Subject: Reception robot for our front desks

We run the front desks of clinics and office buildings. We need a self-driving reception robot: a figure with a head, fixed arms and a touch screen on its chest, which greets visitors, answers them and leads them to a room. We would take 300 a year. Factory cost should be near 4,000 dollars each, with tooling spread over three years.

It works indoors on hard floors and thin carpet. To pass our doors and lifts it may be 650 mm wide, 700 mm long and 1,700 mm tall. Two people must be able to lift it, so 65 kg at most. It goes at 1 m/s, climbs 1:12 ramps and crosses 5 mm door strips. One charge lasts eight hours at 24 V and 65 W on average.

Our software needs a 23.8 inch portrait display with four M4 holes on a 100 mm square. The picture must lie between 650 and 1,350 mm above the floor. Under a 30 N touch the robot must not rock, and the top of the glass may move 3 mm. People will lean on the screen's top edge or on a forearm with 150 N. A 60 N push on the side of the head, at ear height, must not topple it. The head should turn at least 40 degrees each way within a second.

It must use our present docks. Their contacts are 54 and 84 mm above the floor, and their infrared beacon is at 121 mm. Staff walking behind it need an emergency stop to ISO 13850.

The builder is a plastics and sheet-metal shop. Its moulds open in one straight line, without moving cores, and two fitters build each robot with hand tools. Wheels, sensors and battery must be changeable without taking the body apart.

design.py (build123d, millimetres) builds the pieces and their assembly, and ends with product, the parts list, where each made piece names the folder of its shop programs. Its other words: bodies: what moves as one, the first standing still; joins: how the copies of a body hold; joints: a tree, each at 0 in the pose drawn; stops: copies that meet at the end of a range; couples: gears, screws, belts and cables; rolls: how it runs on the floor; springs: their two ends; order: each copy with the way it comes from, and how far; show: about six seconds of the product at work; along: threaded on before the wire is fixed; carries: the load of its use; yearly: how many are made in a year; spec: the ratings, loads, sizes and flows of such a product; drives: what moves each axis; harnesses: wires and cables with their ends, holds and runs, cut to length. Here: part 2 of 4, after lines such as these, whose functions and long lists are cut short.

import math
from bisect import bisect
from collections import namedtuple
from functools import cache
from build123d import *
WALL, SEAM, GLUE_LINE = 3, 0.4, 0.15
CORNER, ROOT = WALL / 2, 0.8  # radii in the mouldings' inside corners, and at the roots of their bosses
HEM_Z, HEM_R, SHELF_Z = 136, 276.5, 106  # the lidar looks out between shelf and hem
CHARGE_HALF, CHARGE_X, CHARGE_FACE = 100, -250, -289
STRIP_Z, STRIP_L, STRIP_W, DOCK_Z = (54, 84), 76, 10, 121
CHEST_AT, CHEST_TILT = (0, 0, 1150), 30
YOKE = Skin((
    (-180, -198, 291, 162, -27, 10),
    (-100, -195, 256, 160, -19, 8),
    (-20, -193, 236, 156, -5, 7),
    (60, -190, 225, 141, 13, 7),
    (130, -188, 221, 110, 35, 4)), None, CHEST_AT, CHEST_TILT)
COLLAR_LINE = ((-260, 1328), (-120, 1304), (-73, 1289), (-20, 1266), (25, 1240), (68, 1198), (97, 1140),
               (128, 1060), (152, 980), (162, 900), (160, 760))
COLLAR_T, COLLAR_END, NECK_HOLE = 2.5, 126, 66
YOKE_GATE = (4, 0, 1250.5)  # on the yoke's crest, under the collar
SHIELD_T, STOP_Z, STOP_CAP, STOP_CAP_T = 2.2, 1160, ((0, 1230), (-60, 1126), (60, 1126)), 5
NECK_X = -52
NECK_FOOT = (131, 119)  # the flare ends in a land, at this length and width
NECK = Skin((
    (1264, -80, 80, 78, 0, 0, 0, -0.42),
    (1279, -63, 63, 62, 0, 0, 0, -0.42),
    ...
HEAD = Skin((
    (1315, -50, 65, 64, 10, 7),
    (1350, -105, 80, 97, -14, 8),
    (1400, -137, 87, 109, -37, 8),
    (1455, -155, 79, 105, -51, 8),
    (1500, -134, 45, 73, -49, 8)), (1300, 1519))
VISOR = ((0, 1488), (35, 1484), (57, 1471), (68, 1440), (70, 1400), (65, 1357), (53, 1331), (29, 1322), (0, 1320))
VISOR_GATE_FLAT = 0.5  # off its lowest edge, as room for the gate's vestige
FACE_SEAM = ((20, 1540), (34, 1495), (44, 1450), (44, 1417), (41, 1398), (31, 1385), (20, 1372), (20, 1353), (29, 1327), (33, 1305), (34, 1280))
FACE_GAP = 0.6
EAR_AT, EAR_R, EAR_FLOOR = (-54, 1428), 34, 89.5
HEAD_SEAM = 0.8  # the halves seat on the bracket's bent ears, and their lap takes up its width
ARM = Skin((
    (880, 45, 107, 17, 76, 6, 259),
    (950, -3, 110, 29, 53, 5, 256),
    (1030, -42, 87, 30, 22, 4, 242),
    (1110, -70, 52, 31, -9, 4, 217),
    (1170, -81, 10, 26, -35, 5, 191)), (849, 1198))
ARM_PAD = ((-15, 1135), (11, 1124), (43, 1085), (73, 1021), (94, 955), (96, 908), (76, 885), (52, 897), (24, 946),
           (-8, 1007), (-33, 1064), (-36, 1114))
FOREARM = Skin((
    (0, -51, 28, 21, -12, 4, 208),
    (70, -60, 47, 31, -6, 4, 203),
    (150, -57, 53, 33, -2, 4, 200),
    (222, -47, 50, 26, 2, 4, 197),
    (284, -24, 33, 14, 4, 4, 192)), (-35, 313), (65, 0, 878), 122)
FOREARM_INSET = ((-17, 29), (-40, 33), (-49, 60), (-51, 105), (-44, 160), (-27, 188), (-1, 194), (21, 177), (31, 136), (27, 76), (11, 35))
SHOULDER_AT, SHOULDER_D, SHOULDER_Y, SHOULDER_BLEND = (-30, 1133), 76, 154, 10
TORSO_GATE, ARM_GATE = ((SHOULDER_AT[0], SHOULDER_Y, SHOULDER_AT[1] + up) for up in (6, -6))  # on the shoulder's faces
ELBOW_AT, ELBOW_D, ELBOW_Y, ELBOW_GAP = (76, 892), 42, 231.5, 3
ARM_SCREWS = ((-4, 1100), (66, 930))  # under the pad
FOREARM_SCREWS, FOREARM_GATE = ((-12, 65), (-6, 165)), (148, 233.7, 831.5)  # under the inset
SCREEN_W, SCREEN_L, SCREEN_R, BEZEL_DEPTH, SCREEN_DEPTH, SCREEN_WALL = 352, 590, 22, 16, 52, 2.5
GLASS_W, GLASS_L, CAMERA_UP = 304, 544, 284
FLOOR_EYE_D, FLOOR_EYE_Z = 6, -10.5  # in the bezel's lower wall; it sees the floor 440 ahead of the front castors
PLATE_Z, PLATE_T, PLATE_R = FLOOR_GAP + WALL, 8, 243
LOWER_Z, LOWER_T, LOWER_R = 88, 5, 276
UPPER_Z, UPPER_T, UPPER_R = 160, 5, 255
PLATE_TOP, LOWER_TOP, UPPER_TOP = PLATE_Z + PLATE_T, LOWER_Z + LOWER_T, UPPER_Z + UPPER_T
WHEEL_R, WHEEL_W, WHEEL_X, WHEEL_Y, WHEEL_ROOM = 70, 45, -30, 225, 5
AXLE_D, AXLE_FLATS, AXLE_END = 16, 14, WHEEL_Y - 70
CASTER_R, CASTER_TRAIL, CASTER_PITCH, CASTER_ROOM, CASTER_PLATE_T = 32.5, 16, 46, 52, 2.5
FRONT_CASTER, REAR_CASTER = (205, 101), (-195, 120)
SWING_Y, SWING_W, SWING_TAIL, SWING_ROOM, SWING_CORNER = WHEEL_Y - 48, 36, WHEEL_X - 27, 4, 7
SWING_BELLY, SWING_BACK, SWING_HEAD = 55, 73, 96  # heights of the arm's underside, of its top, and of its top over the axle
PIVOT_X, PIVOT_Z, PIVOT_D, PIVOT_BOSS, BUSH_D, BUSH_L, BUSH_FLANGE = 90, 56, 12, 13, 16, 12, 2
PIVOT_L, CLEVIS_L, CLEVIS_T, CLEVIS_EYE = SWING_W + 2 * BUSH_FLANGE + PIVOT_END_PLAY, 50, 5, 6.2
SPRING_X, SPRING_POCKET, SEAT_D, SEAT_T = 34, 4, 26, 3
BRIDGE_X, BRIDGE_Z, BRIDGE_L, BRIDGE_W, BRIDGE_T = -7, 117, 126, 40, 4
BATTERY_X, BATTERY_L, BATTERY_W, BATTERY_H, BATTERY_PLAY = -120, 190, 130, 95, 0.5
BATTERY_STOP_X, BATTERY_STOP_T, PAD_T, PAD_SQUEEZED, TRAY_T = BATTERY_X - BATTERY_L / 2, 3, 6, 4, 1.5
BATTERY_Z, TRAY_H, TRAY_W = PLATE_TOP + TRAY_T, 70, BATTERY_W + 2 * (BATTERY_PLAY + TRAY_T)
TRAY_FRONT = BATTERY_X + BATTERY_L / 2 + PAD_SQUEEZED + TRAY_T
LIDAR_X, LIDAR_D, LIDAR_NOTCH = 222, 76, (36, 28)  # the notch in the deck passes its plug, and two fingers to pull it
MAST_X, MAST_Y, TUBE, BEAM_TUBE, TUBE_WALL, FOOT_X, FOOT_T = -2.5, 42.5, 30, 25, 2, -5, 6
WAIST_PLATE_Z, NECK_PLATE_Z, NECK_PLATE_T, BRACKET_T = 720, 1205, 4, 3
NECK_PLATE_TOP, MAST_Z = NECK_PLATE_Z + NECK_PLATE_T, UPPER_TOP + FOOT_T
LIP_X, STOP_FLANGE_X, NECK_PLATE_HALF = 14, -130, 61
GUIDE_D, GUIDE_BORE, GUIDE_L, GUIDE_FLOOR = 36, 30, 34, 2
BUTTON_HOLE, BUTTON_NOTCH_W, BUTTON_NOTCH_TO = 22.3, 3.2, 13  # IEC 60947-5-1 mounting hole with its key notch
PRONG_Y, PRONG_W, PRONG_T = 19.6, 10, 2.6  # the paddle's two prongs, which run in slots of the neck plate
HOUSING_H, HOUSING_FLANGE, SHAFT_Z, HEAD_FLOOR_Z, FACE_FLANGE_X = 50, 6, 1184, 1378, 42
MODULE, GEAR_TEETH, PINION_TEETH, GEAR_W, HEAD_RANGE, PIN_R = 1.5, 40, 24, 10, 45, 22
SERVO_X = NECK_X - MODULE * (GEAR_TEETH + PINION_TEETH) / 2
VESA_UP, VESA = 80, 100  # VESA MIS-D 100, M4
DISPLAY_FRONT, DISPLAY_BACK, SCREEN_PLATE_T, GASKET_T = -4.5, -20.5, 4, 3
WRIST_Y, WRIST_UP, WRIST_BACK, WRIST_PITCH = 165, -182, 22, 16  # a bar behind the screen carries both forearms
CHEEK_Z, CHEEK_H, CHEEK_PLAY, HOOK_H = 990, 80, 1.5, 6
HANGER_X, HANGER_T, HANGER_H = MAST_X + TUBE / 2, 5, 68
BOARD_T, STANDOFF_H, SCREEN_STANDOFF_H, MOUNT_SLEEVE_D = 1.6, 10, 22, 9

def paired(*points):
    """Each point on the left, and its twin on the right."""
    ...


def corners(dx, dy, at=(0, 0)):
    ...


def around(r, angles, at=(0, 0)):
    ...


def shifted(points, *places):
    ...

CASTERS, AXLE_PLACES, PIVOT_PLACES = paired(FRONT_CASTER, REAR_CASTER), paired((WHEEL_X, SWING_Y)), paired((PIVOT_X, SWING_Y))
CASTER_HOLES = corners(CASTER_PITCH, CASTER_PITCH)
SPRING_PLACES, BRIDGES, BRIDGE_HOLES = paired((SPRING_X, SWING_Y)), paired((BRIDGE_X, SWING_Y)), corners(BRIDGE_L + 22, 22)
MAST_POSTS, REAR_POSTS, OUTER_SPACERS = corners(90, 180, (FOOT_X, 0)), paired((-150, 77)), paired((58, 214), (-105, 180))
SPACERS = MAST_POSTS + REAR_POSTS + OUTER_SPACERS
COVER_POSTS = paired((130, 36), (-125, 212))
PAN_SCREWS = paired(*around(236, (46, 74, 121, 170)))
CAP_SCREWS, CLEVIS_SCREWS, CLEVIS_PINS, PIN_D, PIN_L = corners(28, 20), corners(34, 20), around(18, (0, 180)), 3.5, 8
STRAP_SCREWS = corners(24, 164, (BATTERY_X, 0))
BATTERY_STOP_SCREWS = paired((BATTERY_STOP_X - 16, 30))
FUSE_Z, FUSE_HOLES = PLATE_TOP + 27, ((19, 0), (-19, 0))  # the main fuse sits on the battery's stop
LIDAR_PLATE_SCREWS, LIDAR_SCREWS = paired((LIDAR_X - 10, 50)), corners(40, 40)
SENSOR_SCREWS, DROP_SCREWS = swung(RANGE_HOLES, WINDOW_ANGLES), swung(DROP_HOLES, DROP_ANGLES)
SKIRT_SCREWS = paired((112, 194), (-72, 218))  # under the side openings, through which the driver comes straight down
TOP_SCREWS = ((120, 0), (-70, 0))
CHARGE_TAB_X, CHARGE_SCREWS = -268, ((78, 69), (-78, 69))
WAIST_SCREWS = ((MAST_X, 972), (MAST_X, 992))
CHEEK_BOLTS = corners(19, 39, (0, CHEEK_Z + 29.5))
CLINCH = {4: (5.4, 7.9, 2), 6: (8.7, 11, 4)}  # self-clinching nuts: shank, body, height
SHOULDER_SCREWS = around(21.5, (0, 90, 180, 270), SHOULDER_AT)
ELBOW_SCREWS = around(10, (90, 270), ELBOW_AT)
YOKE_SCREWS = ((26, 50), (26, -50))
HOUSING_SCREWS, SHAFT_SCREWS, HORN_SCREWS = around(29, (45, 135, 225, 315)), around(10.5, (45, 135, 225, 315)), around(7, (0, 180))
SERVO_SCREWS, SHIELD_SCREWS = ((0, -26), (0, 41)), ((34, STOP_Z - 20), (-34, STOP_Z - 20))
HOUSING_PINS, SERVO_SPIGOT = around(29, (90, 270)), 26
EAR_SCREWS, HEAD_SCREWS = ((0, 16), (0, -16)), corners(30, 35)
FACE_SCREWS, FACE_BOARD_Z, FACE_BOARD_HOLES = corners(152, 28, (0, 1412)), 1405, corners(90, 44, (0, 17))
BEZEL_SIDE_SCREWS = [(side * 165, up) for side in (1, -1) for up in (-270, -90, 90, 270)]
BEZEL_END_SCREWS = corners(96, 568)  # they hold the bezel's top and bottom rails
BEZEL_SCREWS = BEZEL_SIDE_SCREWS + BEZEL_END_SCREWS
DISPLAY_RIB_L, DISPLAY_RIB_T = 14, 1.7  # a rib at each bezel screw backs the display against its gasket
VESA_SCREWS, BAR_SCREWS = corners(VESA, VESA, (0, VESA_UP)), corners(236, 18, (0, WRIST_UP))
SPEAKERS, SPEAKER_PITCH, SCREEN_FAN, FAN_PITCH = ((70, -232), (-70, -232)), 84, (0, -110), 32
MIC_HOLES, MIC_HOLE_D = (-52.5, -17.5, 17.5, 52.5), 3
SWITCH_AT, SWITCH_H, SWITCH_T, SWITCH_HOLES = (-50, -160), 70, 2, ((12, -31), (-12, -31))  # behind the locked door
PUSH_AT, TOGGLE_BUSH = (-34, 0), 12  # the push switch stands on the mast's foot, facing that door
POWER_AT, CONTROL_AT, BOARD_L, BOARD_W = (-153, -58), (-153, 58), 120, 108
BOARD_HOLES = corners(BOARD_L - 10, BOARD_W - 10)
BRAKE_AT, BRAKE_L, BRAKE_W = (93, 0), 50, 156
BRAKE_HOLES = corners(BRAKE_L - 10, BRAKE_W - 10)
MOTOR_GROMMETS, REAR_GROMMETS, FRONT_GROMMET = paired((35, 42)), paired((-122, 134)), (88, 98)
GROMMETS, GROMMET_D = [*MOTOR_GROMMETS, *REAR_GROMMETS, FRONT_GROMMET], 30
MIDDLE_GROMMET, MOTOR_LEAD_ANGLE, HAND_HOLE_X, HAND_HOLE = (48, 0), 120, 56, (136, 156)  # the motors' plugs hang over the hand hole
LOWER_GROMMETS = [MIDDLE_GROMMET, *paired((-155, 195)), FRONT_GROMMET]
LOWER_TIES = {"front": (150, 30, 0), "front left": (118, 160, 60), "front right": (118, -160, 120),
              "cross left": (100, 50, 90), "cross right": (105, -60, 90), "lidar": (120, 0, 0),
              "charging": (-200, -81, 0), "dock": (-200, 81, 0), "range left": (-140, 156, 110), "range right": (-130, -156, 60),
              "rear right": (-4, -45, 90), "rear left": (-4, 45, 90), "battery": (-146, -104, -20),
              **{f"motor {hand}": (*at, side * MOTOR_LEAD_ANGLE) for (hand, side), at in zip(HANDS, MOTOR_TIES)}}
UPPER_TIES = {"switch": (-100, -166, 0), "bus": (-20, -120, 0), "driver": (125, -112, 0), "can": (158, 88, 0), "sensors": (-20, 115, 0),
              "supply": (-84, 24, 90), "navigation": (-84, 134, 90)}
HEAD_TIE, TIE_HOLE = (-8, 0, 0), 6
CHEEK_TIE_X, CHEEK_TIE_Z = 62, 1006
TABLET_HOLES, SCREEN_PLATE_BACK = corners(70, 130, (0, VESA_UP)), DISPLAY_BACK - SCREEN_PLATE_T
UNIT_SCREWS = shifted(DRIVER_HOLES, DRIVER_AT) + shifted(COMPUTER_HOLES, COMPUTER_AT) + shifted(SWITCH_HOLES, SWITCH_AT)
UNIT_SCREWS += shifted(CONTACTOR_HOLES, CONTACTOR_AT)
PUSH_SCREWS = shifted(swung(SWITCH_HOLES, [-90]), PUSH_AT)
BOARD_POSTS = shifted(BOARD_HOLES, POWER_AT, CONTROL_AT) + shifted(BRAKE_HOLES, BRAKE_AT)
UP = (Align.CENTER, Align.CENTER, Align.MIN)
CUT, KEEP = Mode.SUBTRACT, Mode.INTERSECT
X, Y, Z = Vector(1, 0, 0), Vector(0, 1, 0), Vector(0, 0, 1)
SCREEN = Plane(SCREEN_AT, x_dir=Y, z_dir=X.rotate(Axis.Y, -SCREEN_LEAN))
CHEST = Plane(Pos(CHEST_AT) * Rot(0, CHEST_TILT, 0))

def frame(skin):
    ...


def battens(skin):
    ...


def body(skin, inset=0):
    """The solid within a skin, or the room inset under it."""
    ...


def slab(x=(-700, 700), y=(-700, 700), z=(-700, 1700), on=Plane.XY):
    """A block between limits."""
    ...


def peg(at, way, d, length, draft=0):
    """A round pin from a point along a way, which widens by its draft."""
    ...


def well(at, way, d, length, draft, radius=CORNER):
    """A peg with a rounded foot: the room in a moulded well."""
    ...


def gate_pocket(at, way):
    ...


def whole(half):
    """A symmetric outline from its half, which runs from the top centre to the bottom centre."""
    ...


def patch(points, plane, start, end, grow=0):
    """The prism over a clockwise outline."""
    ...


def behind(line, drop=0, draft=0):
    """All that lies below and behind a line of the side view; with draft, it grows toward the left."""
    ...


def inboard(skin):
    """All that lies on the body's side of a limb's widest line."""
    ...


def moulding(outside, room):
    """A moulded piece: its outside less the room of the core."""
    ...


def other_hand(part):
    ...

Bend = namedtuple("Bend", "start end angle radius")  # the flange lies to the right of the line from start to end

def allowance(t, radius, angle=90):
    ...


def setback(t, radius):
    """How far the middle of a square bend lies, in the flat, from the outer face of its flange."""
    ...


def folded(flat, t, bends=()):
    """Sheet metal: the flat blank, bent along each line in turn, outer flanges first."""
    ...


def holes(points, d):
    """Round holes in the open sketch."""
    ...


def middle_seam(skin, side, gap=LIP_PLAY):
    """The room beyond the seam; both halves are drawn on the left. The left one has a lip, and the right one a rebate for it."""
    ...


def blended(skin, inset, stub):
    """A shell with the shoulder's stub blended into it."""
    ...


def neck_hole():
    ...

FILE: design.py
@cache
def collar_form():
    with BuildPart() as outside:
        add(body(YOKE, 2))
        add(behind(COLLAR_LINE), mode=KEEP)
        add([neck_hole(), slab((COLLAR_END, 400), on=CHEST)], mode=CUT)
    return outside.part, behind(COLLAR_LINE, COLLAR_T - 0.1) + gate_pocket(YOKE_GATE, CHEST.z_dir)


def make_collar():
    return moulding(*collar_form())


@cache
def neck_form():
    with BuildPart() as outside:
        with BuildSketch(frame(NECK)):
            Ellipse(NECK_FOOT[0] / 2, NECK_FOOT[1] / 2)
        extrude(amount=HEAD_FLOOR_Z)
        add(body(NECK), mode=KEEP)
    return outside.part, body(NECK, 2.5) + behind(COLLAR_LINE, -0.1)


def make_neck():
    return moulding(*neck_form())


# ---------------------------------------------------------------- head, moulded
def visor_patch(grow):
    return patch(whole(VISOR), Plane.YZ, 30, 120, grow)


@cache
def face_shell_form():
    with BuildPart() as outside:
        add(body(HEAD))
        add(visor_patch(0.2) - body(HEAD, 1.5), mode=CUT)
        add(visor_patch(-5), mode=CUT)
    with BuildPart() as room:
        add([body(HEAD, WALL), behind(FACE_SEAM)])
        add([peg((FACE_FLANGE_X, y, z), X, 6, 30, 0.5) for y, z in FACE_SCREWS], mode=CUT)
        add([peg((FACE_FLANGE_X, y, z), X, 2.4, 30, -0.5) & body(HEAD, WALL + 0.5) for y, z in FACE_SCREWS])
    return outside.part, room.part


def make_face_shell():
    return moulding(*face_shell_form())


@cache
def visor_form():
    outline = visor_patch(0) - slab(z=(1300, VISOR[-1][1] + VISOR_GATE_FLAT))
    return body(HEAD, -0.6) & outline, body(HEAD, 1.4)


def make_visor():
    return moulding(*visor_form())


def ear_peg(y, d, length=40, draft=0, at=(0, 0)):
    return peg((EAR_AT[0] + at[0], y, EAR_AT[1] + at[1]), Y, d, length, draft)


@cache
def head_form(side):
    floor = EAR_FLOOR + 2.5
    with BuildPart() as outside:
        add(body(HEAD))
        add(behind(FACE_SEAM, FACE_GAP), mode=KEEP)
        add(ear_peg(floor, 2 * EAR_R + 0.3) - body(HEAD, 1.5), mode=CUT)
        add([well((EAR_AT[0], floor, EAR_AT[1]), Y, 56, 40, 2), ear_peg(80, 16)], mode=CUT)
        add([ear_peg(80, 3.4, at=at) for at in (*EAR_SCREWS, *HEAD_SCREWS)], mode=CUT)
    with BuildPart() as room:
        add(body(HEAD, WALL))
        add(ear_peg(EAR_FLOOR, 61, draft=2), mode=CUT)
        fillet(room.edges(Select.NEW), CORNER)
        add([middle_seam(HEAD, side, HEAD_SEAM), peg((NECK_X, 0, 1270), Z, 102, 100)])
    return outside.part, room.part


def make_head_left():
    return moulding(*head_form(1))


def make_head_right():
    return other_hand(moulding(*head_form(-1)))


def ear_blank():
    return (ear_peg(EAR_FLOOR, 2 * EAR_R) & body(HEAD)) - body(HEAD, 1.4)


@cache
def make_ear_disc_left():
    rings = [p for r, count in ((0, 1), (7, 6), (14, 12), (21, 18)) for p in around(r, range(0, 360, 360 // count), (8, 0))]
    with BuildPart() as disc:
        add(ear_blank())
        add(ear_peg(EAR_FLOOR, 79.8, at=(19, 0)), mode=KEEP)
        add([ear_peg(EAR_FLOOR, 2, at=p) for p in rings], mode=CUT)
    return disc.part


def make_ear_disc_right():
    return other_hand(make_ear_disc_left())


@cache
def make_ear_light_left():
    with BuildPart() as crescent:
        add(ear_blank())
        add(ear_peg(EAR_FLOOR, 80, at=(19, 0)), mode=CUT)
        add(slab((EAR_AT[0] - 5, 100)), mode=CUT)
    return crescent.part


def make_ear_light_right():
    return other_hand(make_ear_light_left())


# ---------------------------------------------------------------- arms, moulded
def limb_patch(skin, outline, grow=0):
    plane = Plane(skin.origin, frame(skin).x_dir, -Y)
    return patch(outline, plane, -400, -100, grow) - inboard(skin)


def limb_joints(skin, points):
    """Where a limb's halves meet on their screws: 10 inboard of the parting."""
    return [frame(skin).from_local_coords((x, round(battens(skin)[5](z)) - 10, z)) for x, z in points]


def limb_outer(skin, pad, screws):
    """The outer half of a limb: a shallow bed for the pad, and screw wells under it."""
    with BuildPart() as outside:
        add(body(skin))
        add(limb_patch(skin, pad, 0.3) - body(skin, 0.7), mode=CUT)
        for at in limb_joints(skin, screws):
            add([peg(at + Y * 2.5, Y, 9, 60, 1), peg(at - Y, Y, 4.3, 5)], mode=CUT)
    with BuildPart() as room:
        add([body(skin, WALL), inboard(skin)])
        add([peg(at, Y, 12.6, 60, 1) for at in limb_joints(skin, screws)], mode=CUT)
    return outside.part, room.part


def limb_room(skin, hollow, screws):
    """The room in the inner half of a limb, round its screw bosses."""
    with BuildPart() as room:
        add([hollow, slab((-250, 250), (100, 400), (skin.tips[0] - 140, skin.tips[1] + 140), frame(skin)) - inboard(skin)])
        add([peg(at, -Y, 7.5, 40, 0.5) for at in limb_joints(skin, screws)], mode=CUT)
        add([peg(at, -Y, 3.2, 40, -0.5) & body(skin, WALL + 0.5) for at in limb_joints(skin, screws)])
    return room.part


def limb_pad(skin, outline):
    return body(skin, -1.4) & limb_patch(skin, outline), body(skin, 0.6) + inboard(skin)


@cache
def arm_outer_form():
    return limb_outer(ARM, ARM_PAD, ARM_SCREWS)


@cache
def arm_inner_form():
    shoulder = Vector(SHOULDER_AT[0], SHOULDER_Y, SHOULDER_AT[1])
    elbow = Vector(ELBOW_AT[0], ELBOW_Y + ELBOW_GAP, ELBOW_AT[1])
    with BuildPart() as outside:
        add([blended(ARM, 0, peg(shoulder, Y, SHOULDER_D - 10, 44, 3)), peg(elbow, Y, ELBOW_D, 22, 2)])
        add(gate_pocket(TORSO_GATE, Y), mode=CUT)
        add([peg((x, shoulder.Y - 1, z), Y, 5.5, 5) for x, z in SHOULDER_SCREWS], mode=CUT)
        add([peg((x, elbow.Y - 1, z), Y, 4.3, 5) for x, z in ELBOW_SCREWS], mode=CUT)
    with BuildPart() as room:
        add(limb_room(ARM, blended(ARM, WALL, well(shoulder + Y * WALL, Y, SHOULDER_D - 15, 44, 3)), ARM_SCREWS))
        add(well(elbow + Y * WALL, Y, ELBOW_D - 6, 22, 2))
    return outside.part, room.part


@cache
def forearm_outer_form():
    skin, hollow = limb_outer(FOREARM, FOREARM_INSET, FOREARM_SCREWS)
    elbow = Vector(ELBOW_AT[0], ELBOW_Y, ELBOW_AT[1])
    with BuildPart() as outside:
        add([skin, peg(elbow, -Y, ELBOW_D, 18, 2)])
        add([peg((x, ELBOW_Y + 1, z), -Y, 3.2, 14, -0.5) for x, z in ELBOW_SCREWS], mode=CUT)
    with BuildPart() as room:
        add([hollow, peg(elbow - Y * WALL, -Y, ELBOW_D - 6, 18, 2)])
        add([peg((x, ELBOW_Y - 12, z), Y, 7.5, 11, 0.5) for x, z in ELBOW_SCREWS], mode=CUT)
    return outside.part, room.part


WRIST = SCREEN.from_local_coords((WRIST_Y, WRIST_UP, -SCREEN_DEPTH - WRIST_BACK))
WRIST_SCREWS = [WRIST + SCREEN.y_dir * side * WRIST_PITCH / 2 for side in (1, -1)]


@cache
def forearm_inner_form():
    with BuildPart() as outside:
        add([body(FOREARM), peg(WRIST, Y, 34, 14, 10)])
        add([peg(at - Y, Y, 5, 5) for at in WRIST_SCREWS], mode=CUT)
    with BuildPart() as room:
        add([limb_room(FOREARM, body(FOREARM, WALL), FOREARM_SCREWS), peg(WRIST + Y * WALL, Y, 29, 14, 10)])
    return outside.part, room.part


@cache
def arm_pad_form():
    return limb_pad(ARM, ARM_PAD)


@cache
def forearm_inset_form():
    outside, room = limb_pad(FOREARM, FOREARM_INSET)
    return outside, room + gate_pocket(FOREARM_GATE, Y)


@cache
def make_arm_outer_left():
    return moulding(*arm_outer_form())


def make_arm_outer_right():
    return other_hand(make_arm_outer_left())


@cache
def make_arm_inner_left():
    return moulding(*arm_inner_form())


def make_arm_inner_right():
    return other_hand(make_arm_inner_left())


@cache
def make_arm_pad_left():
    return moulding(*arm_pad_form())


def make_arm_pad_right():
    return other_hand(make_arm_pad_left())


@cache
def make_forearm_outer_left():
    return moulding(*forearm_outer_form())


def make_forearm_outer_right():
    return other_hand(make_forearm_outer_left())


@cache
def make_forearm_inner_left():
    return moulding(*forearm_inner_form())


def make_forearm_inner_right():
    return other_hand(make_forearm_inner_left())


@cache
def make_forearm_inset_left():
    return moulding(*forearm_inset_form())


def make_forearm_inset_right():
    return other_hand(make_forearm_inset_left())


def elbow_spacer_flat():
    with BuildSketch() as flat:
        Circle(ELBOW_D / 2 - 1)
        holes([(x - ELBOW_AT[0], z - ELBOW_AT[1]) for x, z in ELBOW_SCREWS], 4.5)
    return flat.sketch, ELBOW_GAP


def make_elbow_spacer():
    return folded(*elbow_spacer_flat())


# ---------------------------------------------------------------- screen housing, moulded; z = 0 is its front
def housing_loft(*levels):
    """A body through levels (z, inset of the sides, inset of the ends, corner radius)."""
    with BuildPart() as housing:
        for z, side, end, radius in levels:
            with BuildSketch(Plane.XY.offset(z)):
                RectangleRounded(SCREEN_W - 2 * side, SCREEN_L - 2 * end, radius)
        loft(ruled=True)
    return housing.part


@cache
def bezel_form():
    w = SCREEN_WALL
    with BuildPart() as outside:
        add(housing_loft((-BEZEL_DEPTH - 1, 0, 0, SCREEN_R), (0, 0.6, 0.6, SCREEN_R - 0.6)))
        fillet(outside.edges().group_by(Axis.Z)[-1], 6)
        with BuildSketch(Plane.XY.offset(-w - 0.5)):
            RectangleRounded(GLASS_W - 2, GLASS_L - 2, 1)
        extrude(amount=4, taper=-20, mode=CUT)
        add(peg((0, CAMERA_UP, -4), Z, 7, 5), mode=CUT)
    with BuildPart() as room:
        add(housing_loft((-BEZEL_DEPTH - 1, w, w, SCREEN_R - w), (-w, w + 0.5, w + 0.5, SCREEN_R - w - 0.5)))
        fillet(room.edges().group_by(Axis.Z)[-1], 6 - w)
        add(slab(z=(-100, -BEZEL_DEPTH)))
        add([peg((x, y, -BEZEL_DEPTH), Z, 6, 15, 0.5) for x, y in BEZEL_SCREWS], mode=CUT)
        add([peg((x, y, -BEZEL_DEPTH), Z, 2.4, BEZEL_DEPTH - w, -0.5) for x, y in BEZEL_SCREWS])
    return outside.part, room.part


def make_bezel():
    with BuildPart() as bezel:
        add(moulding(*bezel_form()))
        add([peg((x, SCREEN_L / 2 - 5, -12), Y, MIC_HOLE_D, 6) for x in MIC_HOLES], mode=CUT)
        add(peg((0, 5 - SCREEN_L / 2, FLOOR_EYE_Z), -Y, FLOOR_EYE_D, 6), mode=CUT)
    return bezel.part


@cache
def screen_tray_form():
    w, back = SCREEN_WALL, SCREEN_WALL - SCREEN_DEPTH
    bosses = [(x + side * SPEAKER_PITCH / 2, y) for x, y in SPEAKERS for side in (1, -1)] + corners(FAN_PITCH, FAN_PITCH, SCREEN_FAN)
    with BuildPart() as outside:
        add(housing_loft((-BEZEL_DEPTH + 1, 0, 0, SCREEN_R), (-22, 0.6, 0.6, SCREEN_R), (-SCREEN_DEPTH, 44, 30, SCREEN_R)))
        with BuildSketch(Plane.XY.offset(-SCREEN_DEPTH - 1)):
            with Locations((0, VESA_UP)):
                RectangleRounded(34, 64, 6)
            with Locations(*VESA_SCREWS):
                Circle(MOUNT_SLEEVE_D / 2)
            with Locations(*SPEAKERS, (70, 225), (-70, 225)), GridLocations(6, 0, 10, 1):
                SlotOverall(22, 2.5, rotation=90)
            with Locations(SCREEN_FAN), GridLocations(0, 6, 1, 6):
                SlotOverall(22, 2.5)
        extrude(amount=w + 2, mode=CUT)
        for x, y in BEZEL_SCREWS:
            add([well((x, y, -BEZEL_DEPTH - w), -Z, 7, 30, 1, 0.5), peg((x, y, -BEZEL_DEPTH + 2), -Z, 3.3, 6)], mode=CUT)
        add([peg((x, y, -SCREEN_DEPTH - 1), Z, 3.2, 14, -0.5) for x, y in BAR_SCREWS], mode=CUT)
    with BuildPart() as ribs:
        with BuildSketch(Plane.XY.offset(back)):
            with Locations(*[(x - math.copysign(DISPLAY_RIB_L / 2, x), y) for x, y in BEZEL_SIDE_SCREWS]):
                Rectangle(DISPLAY_RIB_L, DISPLAY_RIB_T)
            with Locations(*[(x, y - math.copysign(DISPLAY_RIB_L / 2, y)) for x, y in BEZEL_END_SCREWS]):
                Rectangle(DISPLAY_RIB_T, DISPLAY_RIB_L)
        extrude(amount=DISPLAY_BACK - back, taper=0.5)
    with BuildPart() as room:
        add(housing_loft((-BEZEL_DEPTH + 1, w, w, SCREEN_R - w), (-20.8, w + 0.5, w + 0.5, SCREEN_R - w), (back, 44.8, 31, SCREEN_R - 1)))
        fillet(room.edges().filter_by(Plane.XY).filter_by_position(Axis.Z, -SCREEN_DEPTH, -BEZEL_DEPTH), CORNER)
        add(slab(z=(-BEZEL_DEPTH, 100)))
        add([*[peg((x, y, -BEZEL_DEPTH), -Z, 10.6, 30, 1) for x, y in BEZEL_SCREWS],
             *[peg((x, y, back + 8), -Z, 6, 9, 0.5) for x, y in bosses],
             *[peg((x, y, back + 9), -Z, 8, 10, 0.5) for x, y in BAR_SCREWS], ribs.part], mode=CUT)
        fillet(room.edges(Select.NEW), ROOT)
        add([peg((x, y, back), Z, 2.25, 8, 0.5) for x, y in bosses])
    return outside.part, room.part


def make_screen_tray():
    return moulding(*screen_tray_form())


# ---------------------------------------------------------------- chassis plates, laser cut
def tie_holes(*bridges):
    holes([p for x, y, angle in bridges for p in around(TIE_HOLE, (angle + 90, angle - 90), (x, y))], TIE_HOLE)


def wheel_notches():
    with Locations(*paired((WHEEL_X, WHEEL_Y + 50))):
        RectangleRounded(2 * (WHEEL_R + WHEEL_ROOM), WHEEL_W + 2 * WHEEL_ROOM + 100, 6, mode=CUT)


def bottom_plate_flat():
    """With the pan off, motors, castors, lidar and sensors are unplugged from below and come out through its notches."""
    with BuildSketch() as flat:
        Circle(PLATE_R)
        for x, y in CASTERS:
            SlotCenterPoint((1.3 * x, 1.3 * y), (x, y), 2 * CASTER_ROOM, mode=CUT)
        with Locations((LIDAR_X, 0)):
            Rectangle(LIDAR_D + 8, 2 * FRONT_CASTER[1], mode=CUT)
            RectangleRounded(LIDAR_D + 2 * LIDAR_NOTCH[0], LIDAR_D, 6, mode=CUT)
        wheel_notches()
        with Locations(*AXLE_PLACES):
            RectangleRounded(70, SWING_W + 40, 6, mode=CUT)
        with Locations((HAND_HOLE_X, 0)):
            RectangleRounded(*HAND_HOLE, 20, mode=CUT)
        holes(SPACERS, 9)
        holes(shifted(CLEVIS_SCREWS, *PIVOT_PLACES), 5.5)
        holes(shifted(CLEVIS_PINS, *PIVOT_PLACES), PIN_D)
        holes(PAN_SCREWS + SPRING_PLACES, 4)
        holes(BATTERY_STOP_SCREWS, 3)
    return flat.sketch, PLATE_T


def handled_rims(face):
    """The bottom plate's outline and its hand hole."""
    return face.outer_wire(), face.inner_wires().sort_by(SortBy.LENGTH)[-1]


def make_bottom_plate():
    with BuildPart() as plate:
        add(folded(*bottom_plate_flat()))
        chamfer([edge for rim in handled_rims(plate.faces().sort_by(Axis.Z)[0]) for edge in rim.edges()], EDGE)
    return plate.part

def lidar_deck_flat():
    t = LOWER_T
    line = CHARGE_TAB_X + setback(t, t)
    with BuildSketch() as flat:
        Circle(LOWER_R)
        wheel_notches()
        with Locations(*paired((BRIDGE_X, SWING_Y + 1))):
            RectangleRounded(BRIDGE_L - 2 * BRIDGE_T, SWING_W + 2 * SWING_ROOM + 4, 4, mode=CUT)
        with Locations((TRAY_FRONT + 1 - 150, 0)):
            RectangleRounded(300, TRAY_W + 1, 2, mode=CUT)
        with Locations((-284, 0)):
            Rectangle(100, 2 * CHARGE_HALF, mode=CUT)
        for y, z in CHARGE_SCREWS:
            eye = line - (LOWER_TOP - z - setback(t, t))
            SlotCenterPoint(((eye - 228) / 2, y), (eye, y), 16)
            holes([(eye, y)], 4)
        holes([(LIDAR_X, 0)], LIDAR_D + 2)
        with Locations((LIDAR_X - LIDAR_D / 2, 0)):
            RectangleRounded(2 * LIDAR_NOTCH[0], LIDAR_NOTCH[1], 6, mode=CUT)
        holes(LOWER_GROMMETS, GROMMET_D)
        holes(SPACERS, 9)
        holes(shifted(CASTER_HOLES, *CASTERS) + shifted(BRIDGE_HOLES, *BRIDGES), 5)
        holes(COVER_POSTS, 4.5)
        holes(STRAP_SCREWS + LIDAR_PLATE_SCREWS, 4)
        holes(SENSOR_SCREWS + DROP_SCREWS, 3)
        tie_holes(*LOWER_TIES.values())
    return flat.sketch, t, [Bend((line, y + 8), (line, y - 8), -90, t) for y, _ in CHARGE_SCREWS]


def make_lidar_deck():
    return folded(*lidar_deck_flat())


def upper_deck_flat():
    with BuildSketch() as flat:
        Circle(UPPER_R)
        holes(MAST_POSTS + REAR_POSTS, 9)
        holes(GROMMETS, GROMMET_D)
        holes(SKIRT_SCREWS + UNIT_SCREWS, 4)
        holes(BOARD_POSTS, 3)
        tie_holes(*UPPER_TIES.values())
    return flat.sketch, UPPER_T


def make_upper_deck():
    return folded(*upper_deck_flat())


def hat_flat(length, width, height, feet, t, window=None, bores=(), screw_hole=4.5):
    """A hat section along x, with a leg on each side that has feet. Its crown's underside is on z = 0; width and height are outside sizes."""
    sides = [side for side in (1, -1) if any(side * y > 0 for _, y in feet)]
    shoulder = width / 2 - setback(t, t)
    heel = shoulder + height - 2 * setback(t, t)
    spread = heel - setback(t, t) - (width / 2 - t)
    left, right = (abs(feet[0][1]) + 2 * screw_hole - 2 + spread if side in sides else width / 2 for side in (1, -1))
    with BuildSketch() as flat:
        with Locations((0, (left - right) / 2)):
            RectangleRounded(length, left + right, 3)
        holes([(x, y + math.copysign(spread, y)) for x, y in feet], screw_hole)
        for y, d in bores:
            holes([(0, y)], d)
        if window:
            Rectangle(*window, mode=CUT)
    return flat.sketch, t, [Bend((side * length / 2, side * y), (-side * length / 2, side * y), angle, t)
                            for y, angle in ((heel, 90), (shoulder, -90)) for side in sides]


def battery_tray_flat():
    """Its smooth walls stand between the pack and the lidar deck's cut edges; its tongue lies under the stop."""
    t, back = TRAY_T, setback(TRAY_T, TRAY_T)
    side, front, wall = TRAY_W / 2 - back, TRAY_FRONT - back, TRAY_H - back
    rear, end, half = BATTERY_STOP_X - 4, front - 5, side - 5
    outline = ((front + wall, half), (end, half), (end, side + wall), (rear, side + wall), (rear, 36), (rear - 19, 36))
    with BuildSketch() as flat:
        Polygon(*outline, *[(x, -y) for x, y in outline[::-1]], align=None)
        fillet(flat.vertices(), 2)
        holes(BATTERY_STOP_SCREWS, 3.4)
    return flat.sketch, t, [Bend((end, side), (rear, side), 90, t), Bend((rear, -side), (end, -side), 90, t), Bend((front, -half), (front, half), 90, t)]


def make_battery_tray():
    return folded(*battery_tray_flat())


STRAP_T, STRAP_Z = 2, BATTERY_Z + BATTERY_H + PAD_SQUEEZED


def battery_strap_flat():
    return hat_flat(40, TRAY_W + 2 * (BATTERY_PLAY + STRAP_T), STRAP_Z + STRAP_T - LOWER_TOP, shifted(STRAP_SCREWS, (-BATTERY_X, 0)), STRAP_T)


def make_battery_strap():
    return folded(*battery_strap_flat())


def battery_pad_flat():
    """Foam, squeezed by a third: one under the strap, one ahead of the pack."""
    with BuildSketch() as flat:
        RectangleRounded(38, BATTERY_W - 20, 3)
    return flat.sketch, PAD_T


def make_battery_pad():
    return folded(*battery_pad_flat())


def battery_stop_flat():
    """Slotted, so that it is set against the pack."""
    t = BATTERY_STOP_T
    line = BATTERY_STOP_X - setback(t, t)
    with BuildSketch() as flat:
        with Locations((line + 9.5, 0)):
            RectangleRounded(61, 72, 3)
        with Locations(*BATTERY_STOP_SCREWS):
            SlotOverall(6.4, 3.4, mode=CUT)
        holes([(line + FUSE_Z - BATTERY_Z - setback(t, t), y) for y, _ in FUSE_HOLES], 3)
    return flat.sketch, t, [Bend((line, -36), (line, 36), 90, t)]


def make_battery_stop():
    return folded(*battery_stop_flat())


def lidar_plate_flat():
    """Carries the lidar in the deck's hole, from below."""
    with BuildSketch() as flat:
        RectangleRounded(52, 52, 4)
        with Locations((LIDAR_PLATE_SCREWS[0][0] - LIDAR_X, 0)):
            RectangleRounded(32, 2 * LIDAR_PLATE_SCREWS[0][1] + 16, 4)
        holes(LIDAR_SCREWS, 3.4)
        holes(shifted(LIDAR_PLATE_SCREWS, (-LIDAR_X, 0)), 4.5)
    return flat.sketch, BRACKET_T


def make_lidar_plate():
    return folded(*lidar_plate_flat())


def switch_bracket_flat():
    return hat_flat(40, 42, SWITCH_H, SWITCH_HOLES, SWITCH_T, (28.4, 22.2))  # panel cut-out of a KCD4 rocker switch


def make_switch_bracket():
    return folded(*switch_bracket_flat())


def push_bracket_flat():
    return hat_flat(40, 42, SWITCH_H, SWITCH_HOLES, SWITCH_T, bores=[(0, TOGGLE_BUSH + 0.3)])


def make_push_bracket():
    return folded(*push_bracket_flat())


STRIP_T, STRIP_LEG = 0.8, 15


def charge_strip_flat():
    """Each leg ends in a 6.3 x 0.8 tab to DIN 46244."""
    line = STRIP_L / 2 - setback(STRIP_T, STRIP_T)
    length = 2 * (line + STRIP_LEG - setback(STRIP_T, STRIP_T))
    with BuildSketch() as flat:
        Rectangle(length - 16, STRIP_W)
        RectangleRounded(length, 6.3, 1)
    return flat.sketch, STRIP_T, [Bend((side * line, -side * STRIP_W / 2), (side * line, side * STRIP_W / 2), 90, STRIP_T) for side in (1, -1)]


def make_charge_strip():
    return folded(*charge_strip_flat())


# ---------------------------------------------------------------- turned pieces
# A turned piece is given from its lower end up, as steps (diameter, length) outside and inside.
EDGE = 0.4
Turned = namedtuple("Turned", "outside inside tapped", defaults=((), ()))  # tapped: (end, thread, depth of the drilling)
DECK_SPACER = Turned(((16, LOWER_Z - PLATE_TOP),), ((9, LOWER_Z - PLATE_TOP),))
DECK_POST = Turned(((16, UPPER_Z - LOWER_TOP),), tapped=((0, 8, 24), (1, 8, 24)))
COVER_POST = Turned(((10, HEM_Z - WALL - LOWER_TOP),), tapped=((0, 4, 14), (1, 4, 14)))
PIVOT_PIN = Turned(((PIVOT_D - 0.05, PIVOT_L),), tapped=((0, 6, 16), (1, 6, 16)))
SPRING_SEAT = Turned(((SEAT_D, SEAT_T), (17, 13)), tapped=((0, 4, 12),))
MOUNT_COLLAR = SCREEN_DEPTH - SCREEN_WALL + SCREEN_PLATE_BACK - SCREEN_STANDOFF_H
MOUNT_SLEEVE = Turned(((MOUNT_SLEEVE_D + 0.04, SCREEN_WALL), (16, MOUNT_COLLAR)), ((4.5, SCREEN_WALL + MOUNT_COLLAR),))
STOP_GUIDE = Turned(((GUIDE_D, GUIDE_L),), ((BUTTON_HOLE, GUIDE_FLOOR), (GUIDE_BORE, GUIDE_L - GUIDE_FLOOR)))
# Two 6805 bearings, each pressed by one ring only: the lower into the housing, the upper onto the shaft. Their other rings slide.
BEARING_W = 7
NECK_HOUSING = Turned(((68, HOUSING_FLANGE), (46, HOUSING_H - HOUSING_FLANGE)),
                      ((36.99, BEARING_W), (34, HOUSING_H - 2 * BEARING_W), (37.02, BEARING_W)))
# The head's weight goes through the upper one. A lift goes through circlip, gear and the lower one into the housing.
SHAFT_TAIL, CLIP_T, CLIP_GROOVE_D, CLIP_GROOVE_W = 5, 1.2, 23.9, 1.3  # circlip DIN 471, 25
KEY_W, KEY_L, KEY_DEPTH, KEY_AT = 5, 18, 3, 12  # parallel key DIN 6885 A; its middle above the gear's underside
JOURNAL, SHAFT_L = NECK_PLATE_TOP + HOUSING_H - SHAFT_Z + SHAFT_TAIL, HEAD_FLOOR_Z - SHAFT_Z + SHAFT_TAIL
NECK_SHAFT = Turned(((28, SHAFT_L - JOURNAL), (25.01, BEARING_W), (24.97, JOURNAL - BEARING_W)), ((14, SHAFT_L),))
GEAR_HUB, GEAR_DROP = 10, NECK_PLATE_T + 1
NECK_GEAR = Turned(((36, GEAR_HUB), (MODULE * (GEAR_TEETH + 2), GEAR_W), (28.5, GEAR_DROP)), ((25, NECK_PLATE_TOP - SHAFT_Z),))
NECK_PINION = Turned(((MODULE * (PINION_TEETH + 2), GEAR_W),), ((6, GEAR_W),))
PITCH = {3: 0.5, 4: 0.7, 5: 0.8, 6: 1, 8: 1.25}


def stepped(steps, way):
    """The corners (radius, height) of a stepped wall with a lead-in at both ends; way is 1 outside and -1 in a bore."""
    points, z = [], 0
    for d, length in steps:
        points += [(d / 2, z), (d / 2, z + length)]
        z += length
    first, last = points[0][0], points[-1][0]
    return [(first - way * EDGE, 0), (first, EDGE), *points[1:-1], (last, z - EDGE), (last - way * EDGE, z)]


def tapped_hole(at, way, d, depth):
    """A blind thread, with the rest of its drilling and the drill's point."""
    core, plane = d - PITCH[d], Plane(Vector(at) + way * depth, z_dir=way)
    return peg(at, way, d, depth - 3 * PITCH[d]) + peg(at, way, core, depth) + Solid.make_cone(core / 2, 0, 0.3 * core, plane)


def turned(piece):
    length = sum(step[1] for step in piece.outside)
    inside = stepped(piece.inside, -1) if piece.inside else [(0, 0), (0, length)]
    with BuildPart() as part:
        with BuildSketch(Plane.XZ):
            Polygon(*stepped(piece.outside, 1), *inside[::-1], align=None)
        revolve()
        for end, d, depth in piece.tapped:
            add(tapped_hole((0, 0, end * length), -Z if end else Z, d, depth), mode=CUT)
    return part.part


def make_deck_spacer():
    return turned(DECK_SPACER)


def make_deck_post():
    return turned(DECK_POST)


def make_cover_post():
    return turned(COVER_POST)


def make_mount_sleeve():
    """Reaches through the tray's wall, so that the screen's screws clamp metal on metal; its collar traps the tray."""
    return turned(MOUNT_SLEEVE)


def keyway(width, reach):
    """From the axis of a turned piece toward +x."""
    return slab((0, reach), (-width / 2, width / 2))


def make_stop_guide():
    """Clamped under the stop button, whose lug keys it; the paddle's sleeve runs on it."""
    with BuildPart() as guide:
        add(turned(STOP_GUIDE))
        add(keyway(BUTTON_NOTCH_W, BUTTON_NOTCH_TO), mode=CUT)
    return guide.part


# ---------------------------------------------------------------- suspension of the drive wheels
AXLE_SEAT, SWING_JAW, CAP_T, CAP_DRILLING = WHEEL_R + AXLE_FLATS / 2, WHEEL_R - AXLE_FLATS / 2 + 0.5, 10, 15


def swing_profile():
    """The swing arm seen from the side, about its pivot."""
    nose, chin = PIVOT_X + PIVOT_BOSS, PIVOT_Z - PIVOT_BOSS
    outline = ((SWING_TAIL, SWING_JAW), (WHEEL_X + 28, SWING_JAW), (WHEEL_X + 42, SWING_BELLY), (PIVOT_X - 38, SWING_BELLY), (PIVOT_X - 10, chin),
               (nose, chin), (nose, SWING_BACK), (WHEEL_X + 44, SWING_BACK), (WHEEL_X + 18, SWING_HEAD), (SWING_TAIL, SWING_HEAD))
    with BuildSketch() as profile:
        Polygon(*shifted(outline, (-PIVOT_X, -PIVOT_Z)), align=None)
        fillet(profile.vertices(), SWING_CORNER)
    return profile.sketch


def on_arm(x, z, across=0):
    return Vector(x - PIVOT_X, z - PIVOT_Z, across)


def make_swing_arm():
    """Drawn with its pivot along z. The axle is clamped in a seat that is open below, and the spring stands in a pocket on its back."""
    with BuildPart() as arm:
        extrude(swing_profile(), SWING_W / 2, both=True)
        Hole(BUSH_D / 2)
        chamfer(arm.edges().filter_by(lambda e: e.is_closed), 0.5)
        with Locations(on_arm(WHEEL_X, AXLE_SEAT - AXLE_D / 2)):
            Box(AXLE_D + 0.1, AXLE_D, SWING_W, mode=CUT)
        add([tapped_hole(on_arm(WHEEL_X + x, SWING_JAW, y), Y, 5, CAP_DRILLING) for x, y in CAP_SCREWS], mode=CUT)
        add(peg(on_arm(SPRING_X, SWING_BACK), -Y, SPRING_D + 1, SPRING_POCKET), mode=CUT)
    return arm.part


def axle_cap_flat():
    """Bears on the axle's lower flat, half a millimetre clear of the arm."""
    with BuildSketch() as flat:
        RectangleRounded(46, SWING_W + 2, 4)
        holes(CAP_SCREWS, 5.5)
    return flat.sketch, CAP_T


def make_axle_cap():
    return folded(*axle_cap_flat())


def clevis_flat():
    """Stands on the bottom plate, where two pins set the wheel's toe."""
    t, back, end = CLEVIS_T, setback(CLEVIS_T, CLEVIS_T), CLEVIS_L / 2
    line = PIVOT_L / 2 + t - back
    eye = line + PIVOT_Z - PLATE_TOP - back
    with BuildSketch() as flat:
        RectangleRounded(CLEVIS_L, 2 * (eye + 11), 6)
        holes(paired((0, eye)), CLEVIS_EYE)
        holes(CLEVIS_SCREWS, 5)
        holes(CLEVIS_PINS, PIN_D)
    return flat.sketch, t, [Bend((side * end, side * line), (-side * end, side * line), 90, t) for side in (1, -1)]


def make_clevis():
    return folded(*clevis_flat())


def make_pivot_pin():
    """Clamped between the clevis's cheeks; the arm's two bushes turn on it."""
    return turned(PIVOT_PIN)


def spring_bridge_flat():
    """Spans the lidar deck's window, with the spring's seat and the bump stop under it. Its screws are long enough to draw the spring down."""
    return hat_flat(BRIDGE_W, BRIDGE_L, BRIDGE_Z + BRIDGE_T - LOWER_TOP, [(y, x) for x, y in BRIDGE_HOLES], BRIDGE_T,
                    bores=[(SPRING_X - BRIDGE_X, 4.5), (WHEEL_X - BRIDGE_X, 4)], screw_hole=5.5)


def make_spring_bridge():
    return folded(*spring_bridge_flat())


def make_spring_seat():
    return turned(SPRING_SEAT)


def sleeve(outside, bore, length):
    with BuildPart() as tube:
        Cylinder(outside / 2, length, align=UP)
        Cylinder(bore / 2, length, align=UP, mode=CUT)
    return tube.part


# 12.7 N/mm and 229 N as fitted. With its own weight a tyre bears 136 N: 110 N at full droop, 152 N on the bump stop.
SPRING_D, SPRING_WIRE, SPRING_COILS, SPRING_FREE = 24, 3, 7, 63
SPRING_Z, SPRING_TOP = SWING_BACK - SPRING_POCKET, BRIDGE_Z - SEAT_T
SPRING_L = SPRING_TOP - SPRING_Z


def make_wheel_spring():
    return sleeve(SPRING_D, SPRING_D - 2 * SPRING_WIRE, SPRING_L)


# ---------------------------------------------------------------- mast, MIG welded
UPRIGHT_L, SHOULDER_PLATE_T = NECK_PLATE_Z - MAST_Z, 6
BEAM_L = 2 * (SHOULDER_Y - WALL - SHOULDER_PLATE_T)


def square_tube(width, length):
    with BuildPart() as tube:
        with BuildSketch():
            RectangleRounded(width, width, TUBE_WALL + 1)
            RectangleRounded(width - 2 * TUBE_WALL, width - 2 * TUBE_WALL, 1, mode=CUT)
        extrude(amount=length)
    return tube.part


def make_upright():
    with BuildPart() as upright:
        add(square_tube(TUBE, UPRIGHT_L))
        add([peg((0, 0, z - MAST_Z), Y, 3.2, TUBE) for _, z in WAIST_SCREWS], mode=CUT)
    return upright.part


def make_shoulder_beam():
    return square_tube(BEAM_TUBE, BEAM_L)


def mast_foot_flat():
    with BuildSketch() as flat:
        with Locations((FOOT_X, 0)):
            RectangleRounded(136, 212, 12)
        holes(MAST_POSTS, 9)
        holes(MOTOR_GROMMETS, GROMMET_D + 8)
        holes(PUSH_SCREWS, 4)
    return flat.sketch, FOOT_T


def make_mast_foot():
    return folded(*mast_foot_flat())


def skirt_stay_flat():
    (front, _), (back, _) = TOP_SCREWS
    with BuildSketch() as flat:
        with Locations(((front + back) / 2, 0)):
            RectangleRounded(front - back + 24, 2 * MAST_Y - TUBE, 10)
        holes(TOP_SCREWS, 4)
    return flat.sketch, BRACKET_T


def make_skirt_stay():
    return folded(*skirt_stay_flat())


def screen_hanger_flat():
    """Welded across the uprights. The screen's cheeks hook over it, and their flanges lie flat on its face."""
    with BuildSketch() as flat:
        with Locations((0, CHEEK_Z + HANGER_H / 2)):
            RectangleRounded(2 * MAST_Y + 10, HANGER_H, 3)
        holes(CHEEK_BOLTS, 7)
    return flat.sketch, HANGER_T


def make_screen_hanger():
    return folded(*screen_hanger_flat())


def shoulder_plate_flat():
    with BuildSketch() as flat:
        Circle(29)
        holes([(0, 0)], 9)
        holes(shifted(SHOULDER_SCREWS, (-SHOULDER_AT[0], -SHOULDER_AT[1])), 5)
    return flat.sketch, SHOULDER_PLATE_T


def make_shoulder_plate():
    return folded(*shoulder_plate_flat())


def neck_plate_flat():
    t = NECK_PLATE_T
    lip, tail = LIP_X + allowance(t, t, CHEST_TILT) / 2, STOP_FLANGE_X + setback(t, t)
    on_lip = LIP_X + allowance(t, t, CHEST_TILT) - CHEST.to_local_coords(Vector(LIP_X, 0, NECK_PLATE_Z - t)).X
    button = tail - (NECK_PLATE_TOP - STOP_Z - setback(t, t))
    half = ((on_lip + YOKE_SCREWS[0][0] + 10, NECK_PLATE_HALF), (-100, NECK_PLATE_HALF), (tail + 10, 43), (button - 29, 43))
    with BuildSketch() as flat:
        Polygon(*half, *[(x, -y) for x, y in half[::-1]], align=None)
        fillet(flat.vertices(), 4)
        with BuildLine() as track:
            CenterArc((NECK_X, 0), PIN_R, -HEAD_RANGE - 4, 2 * HEAD_RANGE + 8)
        SlotArc(track.edge(), 5.5, mode=CUT)
        holes([(NECK_X, 0)], 31)
        holes([(SERVO_X, 0)], SERVO_SPIGOT)
        holes(shifted(HOUSING_PINS, (NECK_X, 0)), PIN_D)
        holes([(button, 0)], BUTTON_HOLE)
        with Locations((button + BUTTON_NOTCH_TO / 2, 0)):
            Rectangle(BUTTON_NOTCH_TO, BUTTON_NOTCH_W, mode=CUT)
        with Locations(*paired((button, PRONG_Y))):
            RectangleRounded(PRONG_W + 0.6, t, 0.5, mode=CUT)
        holes(shifted(HOUSING_SCREWS, (NECK_X, 0)), 4)
        holes(shifted(SERVO_SCREWS, (SERVO_X, 0)), 3.4)
        holes(shifted(YOKE_SCREWS, (on_lip, 0)) + [(button + z - STOP_Z, y) for y, z in SHIELD_SCREWS], 4)
    return flat.sketch, t, [Bend((tail, 43), (tail, -43), -90, t), Bend((lip, -NECK_PLATE_HALF), (lip, NECK_PLATE_HALF), -CHEST_TILT, t)]


def make_neck_plate():
    return folded(*neck_plate_flat())


CHEEK_Y, CHEEK_X = MAST_Y - TUBE / 2 - CHEEK_PLAY - BRACKET_T, HANGER_X + HANGER_T


def screen_cheek_flat(side):
    """The blank's x runs up (down on the right side), and its y forward. Its hook carries the screen until the bolts are in."""
    t, back = BRACKET_T, setback(BRACKET_T, BRACKET_T)

    def beside_screen(up, out):
        at = SCREEN.from_local_coords((0, VESA_UP + up, out - SCREEN_DEPTH - back))
        return side * at.Z, at.X

    def on_flange(y):
        return CHEEK_X + 2 * back - (CHEEK_Y + t - y)

    eye, seat, top, hook = VESA / 2 - CHEEK_Y - back, CHEEK_Z + HANGER_H, CHEEK_Z + CHEEK_H, HANGER_X - 0.5
    band = [(side * z, x) for z, x in (
        (CHEEK_Z, on_flange(0.5)), (seat - HOOK_H - 3, on_flange(0.5)), (seat - HOOK_H - 3, CHEEK_X + 3 * t), (seat, CHEEK_X + 3 * t), (seat, hook),
        (seat - HOOK_H, hook - 1.5), (seat - HOOK_H, hook - 12), (top, hook - 12), (top, 140), (CHEEK_Z, 172))]
    flange = [beside_screen(*p) for p in ((-62, -7), (62, -7), (62, eye + 10), (-62, eye + 10))]
    with BuildSketch() as flat:
        Polygon(*band[::side], align=None)
        Polygon(*flange[::side], align=None)
        fillet(flat.vertices(), 0.5)
        holes([(side * z, on_flange(y)) for y, z in CHEEK_BOLTS[:2]], CLINCH[6][0])
        tie_holes((side * CHEEK_TIE_Z, CHEEK_TIE_X, 90))
        holes([beside_screen(up, eye) for up in (VESA / 2, -VESA / 2)], 4.5)
    heel = [(side * z, CHEEK_X + back) for z in (CHEEK_Z, seat - HOOK_H - 3)]
    return flat.sketch, t, [Bend(beside_screen(side * 62, 0), beside_screen(-side * 62, 0), 90, t), Bend(*heel[::side], -90, t)]


def make_screen_cheek_left():
    return folded(*screen_cheek_flat(1))


def make_screen_cheek_right():
    return folded(*screen_cheek_flat(-1))


def computer_plate_flat():
    with BuildSketch() as flat:
        with Locations((0, VESA_UP)):
            RectangleRounded(118, 146, 6)
        holes(VESA_SCREWS, 4.5)
        holes(TABLET_HOLES, 3)
    return flat.sketch, SCREEN_PLATE_T


def make_computer_plate():
    return folded(*computer_plate_flat())


def wrist_bar_flat():
    t = BRACKET_T
    line = WRIST_Y - setback(t, t)
    eye = line + WRIST_BACK - setback(t, t)
    with BuildSketch() as flat:
        RectangleRounded(2 * (eye + 10), 36, 6)
        holes(corners(2 * eye, WRIST_PITCH), CLINCH[4][0])
        holes(shifted(BAR_SCREWS, (0, -WRIST_UP)), 4.8)
    return flat.sketch, t, [Bend((side * line, -side * 18), (side * line, side * 18), 90, t) for side in (1, -1)]


def make_wrist_bar():
    return folded(*wrist_bar_flat())


def display_gasket_flat():
    """Soft foam, squeezed by a third."""
    with BuildSketch() as flat:
        RectangleRounded(GLASS_W + 10, GLASS_L + 10, 2)
        RectangleRounded(GLASS_W, GLASS_L, 1, mode=CUT)
    return flat.sketch, GASKET_T


def make_display_gasket():
    return folded(*display_gasket_flat())


# ---------------------------------------------------------------- neck drive and head bracket
BACKLASH, PRESSURE_ANGLE, SHAFT_DRILLING = 0.1, 20, 10
KEY_FLOOR = NECK_GEAR.inside[0][0] / 2 - KEY_DEPTH
KEYWAY_TO, CLIP_GROOVE_AT = KEY_FLOOR + KEY_W + 0.3, SHAFT_L - SHAFT_TAIL


def teeth(count):
    """The outline of an involute spur gear, with a tooth on +x."""
    pressure = math.radians(PRESSURE_ANGLE)
    pitch = MODULE * count / 2
    base, tip, root = pitch * math.cos(pressure), pitch + MODULE + 0.05, pitch - 1.25 * MODULE

    def half_angle(r):
        roll = math.acos(min(base / r, 1))
        return (math.pi * MODULE / 2 - BACKLASH) / (2 * pitch) + math.tan(pressure) - pressure - math.tan(roll) + roll

    radii = [root + (tip - root) * k / 6 for k in range(7)]
    with BuildSketch() as gear:
        with BuildLine():
            flanks = [[around(r, [360 * k / count + side * math.degrees(half_angle(r))])[0] for r in radii[::-side]]
                      for k in range(count) for side in (-1, 1)]
            for flank, following in zip(flanks, flanks[1:] + flanks[:1]):
                Spline(*flank)
                Line(flank[-1], following[0])
        make_face()
    return gear.sketch


def make_neck_housing():
    with BuildPart() as housing:
        add(turned(NECK_HOUSING))
        add([peg((x, y, 0), Z, d, HOUSING_FLANGE) for d, points in ((4.5, HOUSING_SCREWS), (PIN_D, HOUSING_PINS)) for x, y in points], mode=CUT)
    return housing.part


def make_neck_shaft():
    """Drawn head end down."""
    with BuildPart() as shaft:
        add(turned(NECK_SHAFT))
        add([tapped_hole((x, y, 0), Z, 3, SHAFT_DRILLING) for x, y in SHAFT_SCREWS], mode=CUT)
        with BuildSketch(Plane((KEY_FLOOR, 0, CLIP_GROOVE_AT - KEY_AT), x_dir=Z, z_dir=X)):
            SlotOverall(KEY_L + 0.2, KEY_W)
        extrude(amount=KEY_W, mode=CUT)
        with BuildSketch(Plane.XY.offset(CLIP_GROOVE_AT)):
            Circle(20)
            Circle(CLIP_GROOVE_D / 2, mode=CUT)
        extrude(amount=CLIP_GROOVE_W, mode=CUT)
    return shaft.part


def make_neck_gear():
    with BuildPart() as gear:
        add(turned(NECK_GEAR))
        extrude(teeth(GEAR_TEETH), 30, both=True, mode=KEEP)
        add([peg((PIN_R, 0, 0), Z, 4, 30), keyway(KEY_W, KEYWAY_TO)], mode=CUT)
    return gear.part


def make_neck_pinion():
    with BuildPart() as pinion:
        add(turned(NECK_PINION))
        extrude(teeth(PINION_TEETH), 30, both=True, mode=KEEP)
        add([peg((x, y, 0), Z, 3.2, GEAR_W) for x, y in HORN_SCREWS], mode=CUT)
    return pinion.part


def head_bracket_flat():
    t, back = BRACKET_T, setback(BRACKET_T, BRACKET_T)
    side, front = EAR_FLOOR - back, FACE_FLANGE_X - back
    ear, rise = side - back + EAR_AT[1] - HEAD_FLOOR_Z, front - back - HEAD_FLOOR_Z
    rear_x, fore_x = EAR_AT[0] - 21, EAR_AT[0] + 21
    half = ((rise + 1451, 52), (rise + 1431, 81), (rise + 1392, 81), (rise + 1392, 50), (front - 10, 50),
            (fore_x, side - 8), (fore_x, ear + 23), (rear_x, ear + 23), (rear_x, side - 8), (rear_x - 8, 20))
    with BuildSketch() as flat:
        Polygon(*half, *[(x, -y) for x, y in half[::-1]], align=None)
        fillet(flat.vertices(), 2)
        with Locations((rise + 1420, 0)):
            RectangleRounded(28, 66, 4, mode=CUT)
        holes([(NECK_X, 0)], 14)
        tie_holes(HEAD_TIE)
        holes(shifted(SHAFT_SCREWS, (NECK_X, 0)) + [(rise + z, y) for y, z in FACE_SCREWS], 3.4)
        holes(paired((EAR_AT[0], ear)), 18)
        holes(shifted([*EAR_SCREWS, *HEAD_SCREWS], *paired((EAR_AT[0], ear))) + [(rise + FACE_BOARD_Z + z, y) for y, z in FACE_BOARD_HOLES], 3)
    return flat.sketch, t, [Bend((fore_x, side), (rear_x, side), 90, t), Bend((rear_x, -side), (fore_x, -side), 90, t),
                            Bend((front, -50), (front, 50), 90, t)]


def make_head_bracket():
    return folded(*head_bracket_flat())


# ---------------------------------------------------------------- bare circuit boards
FACE_BOARD_W, FACE_BOARD_H, EAR_BOARD_D = 112, 108, 52


def bare_board(length, width, fixings):
    with BuildPart() as board:
        with BuildSketch():
            RectangleRounded(length, width, 3)
            holes(fixings, 3.2)
        extrude(amount=BOARD_T)
    return board.part


def make_power_board():
    return bare_board(BOARD_L, BOARD_W, BOARD_HOLES)


def make_control_board():
    return bare_board(BOARD_L, BOARD_W, BOARD_HOLES)


def make_brake_board():
    return bare_board(BRAKE_L, BRAKE_W, BRAKE_HOLES)


def make_face_board():
    return bare_board(FACE_BOARD_W, FACE_BOARD_H, FACE_BOARD_HOLES)


def make_ear_board():
    with BuildPart() as board:
        with BuildSketch():
            Circle(EAR_BOARD_D / 2)
            for x, y in HEAD_SCREWS:
                SlotCenterPoint((1.5 * x, 1.5 * y), (x, y), 8, mode=CUT)
            holes(EAR_SCREWS, 3.2)
        extrude(amount=BOARD_T)
    return board.part


# ---------------------------------------------------------------- standard parts
def hexagon(flats, start, end):
    return Solid.extrude(Face(Wire.make_polygon([(x, y, start) for x, y in around(flats / math.sqrt(3), range(0, 360, 60))])), Z * (end - start))


@cache
def screw(standard, d, length):
    """ISO4762 cap, ISO7380 button, ISO7045 pan or TAPPING screw; the head bears on z = 0."""
    head, high, key = {
        "ISO4762": {3: (5.5, 3, 2.5), 4: (7, 4, 3), 5: (8.5, 5, 4), 6: (10, 6, 5), 8: (13, 8, 6)},
        "ISO7380": {4: (7.6, 2.2, 2.5), 5: (9.5, 2.75, 3), 6: (10.5, 3.3, 4), 8: (14, 4.4, 5)},
        "ISO7045": {3: (5.6, 2.4, 0)},
        "TAPPING": {2.9: (5.5, 2.4, 0), 3.9: (7.4, 3.2, 0)}}[standard][d]
    tip, run = (0.1 * d, 0.8 * d) if standard == "TAPPING" else (0.39 * d, 0.12 * d)
    rim, crown = {"ISO4762": (0.9, 0.9), "ISO7380": (0.2, 0.55)}.get(standard, (0.5, 0.62))
    with BuildPart() as part:
        with BuildSketch(Plane.XZ):
            Polygon((0, -length), (tip, -length), (d / 2, run - length), (d / 2, 0), (head / 2, 0),
                    (head / 2, rim * high), (crown * head / 2, high), (0, high), align=None)
        revolve()
        if key:
            add(hexagon(key, 0.45 * high, high), mode=CUT)
        else:
            with Locations((0, 0, high)):
                Box(head / 2, 0.7, high, mode=CUT)
                Box(0.7, head / 2, high, mode=CUT)
    return part.part
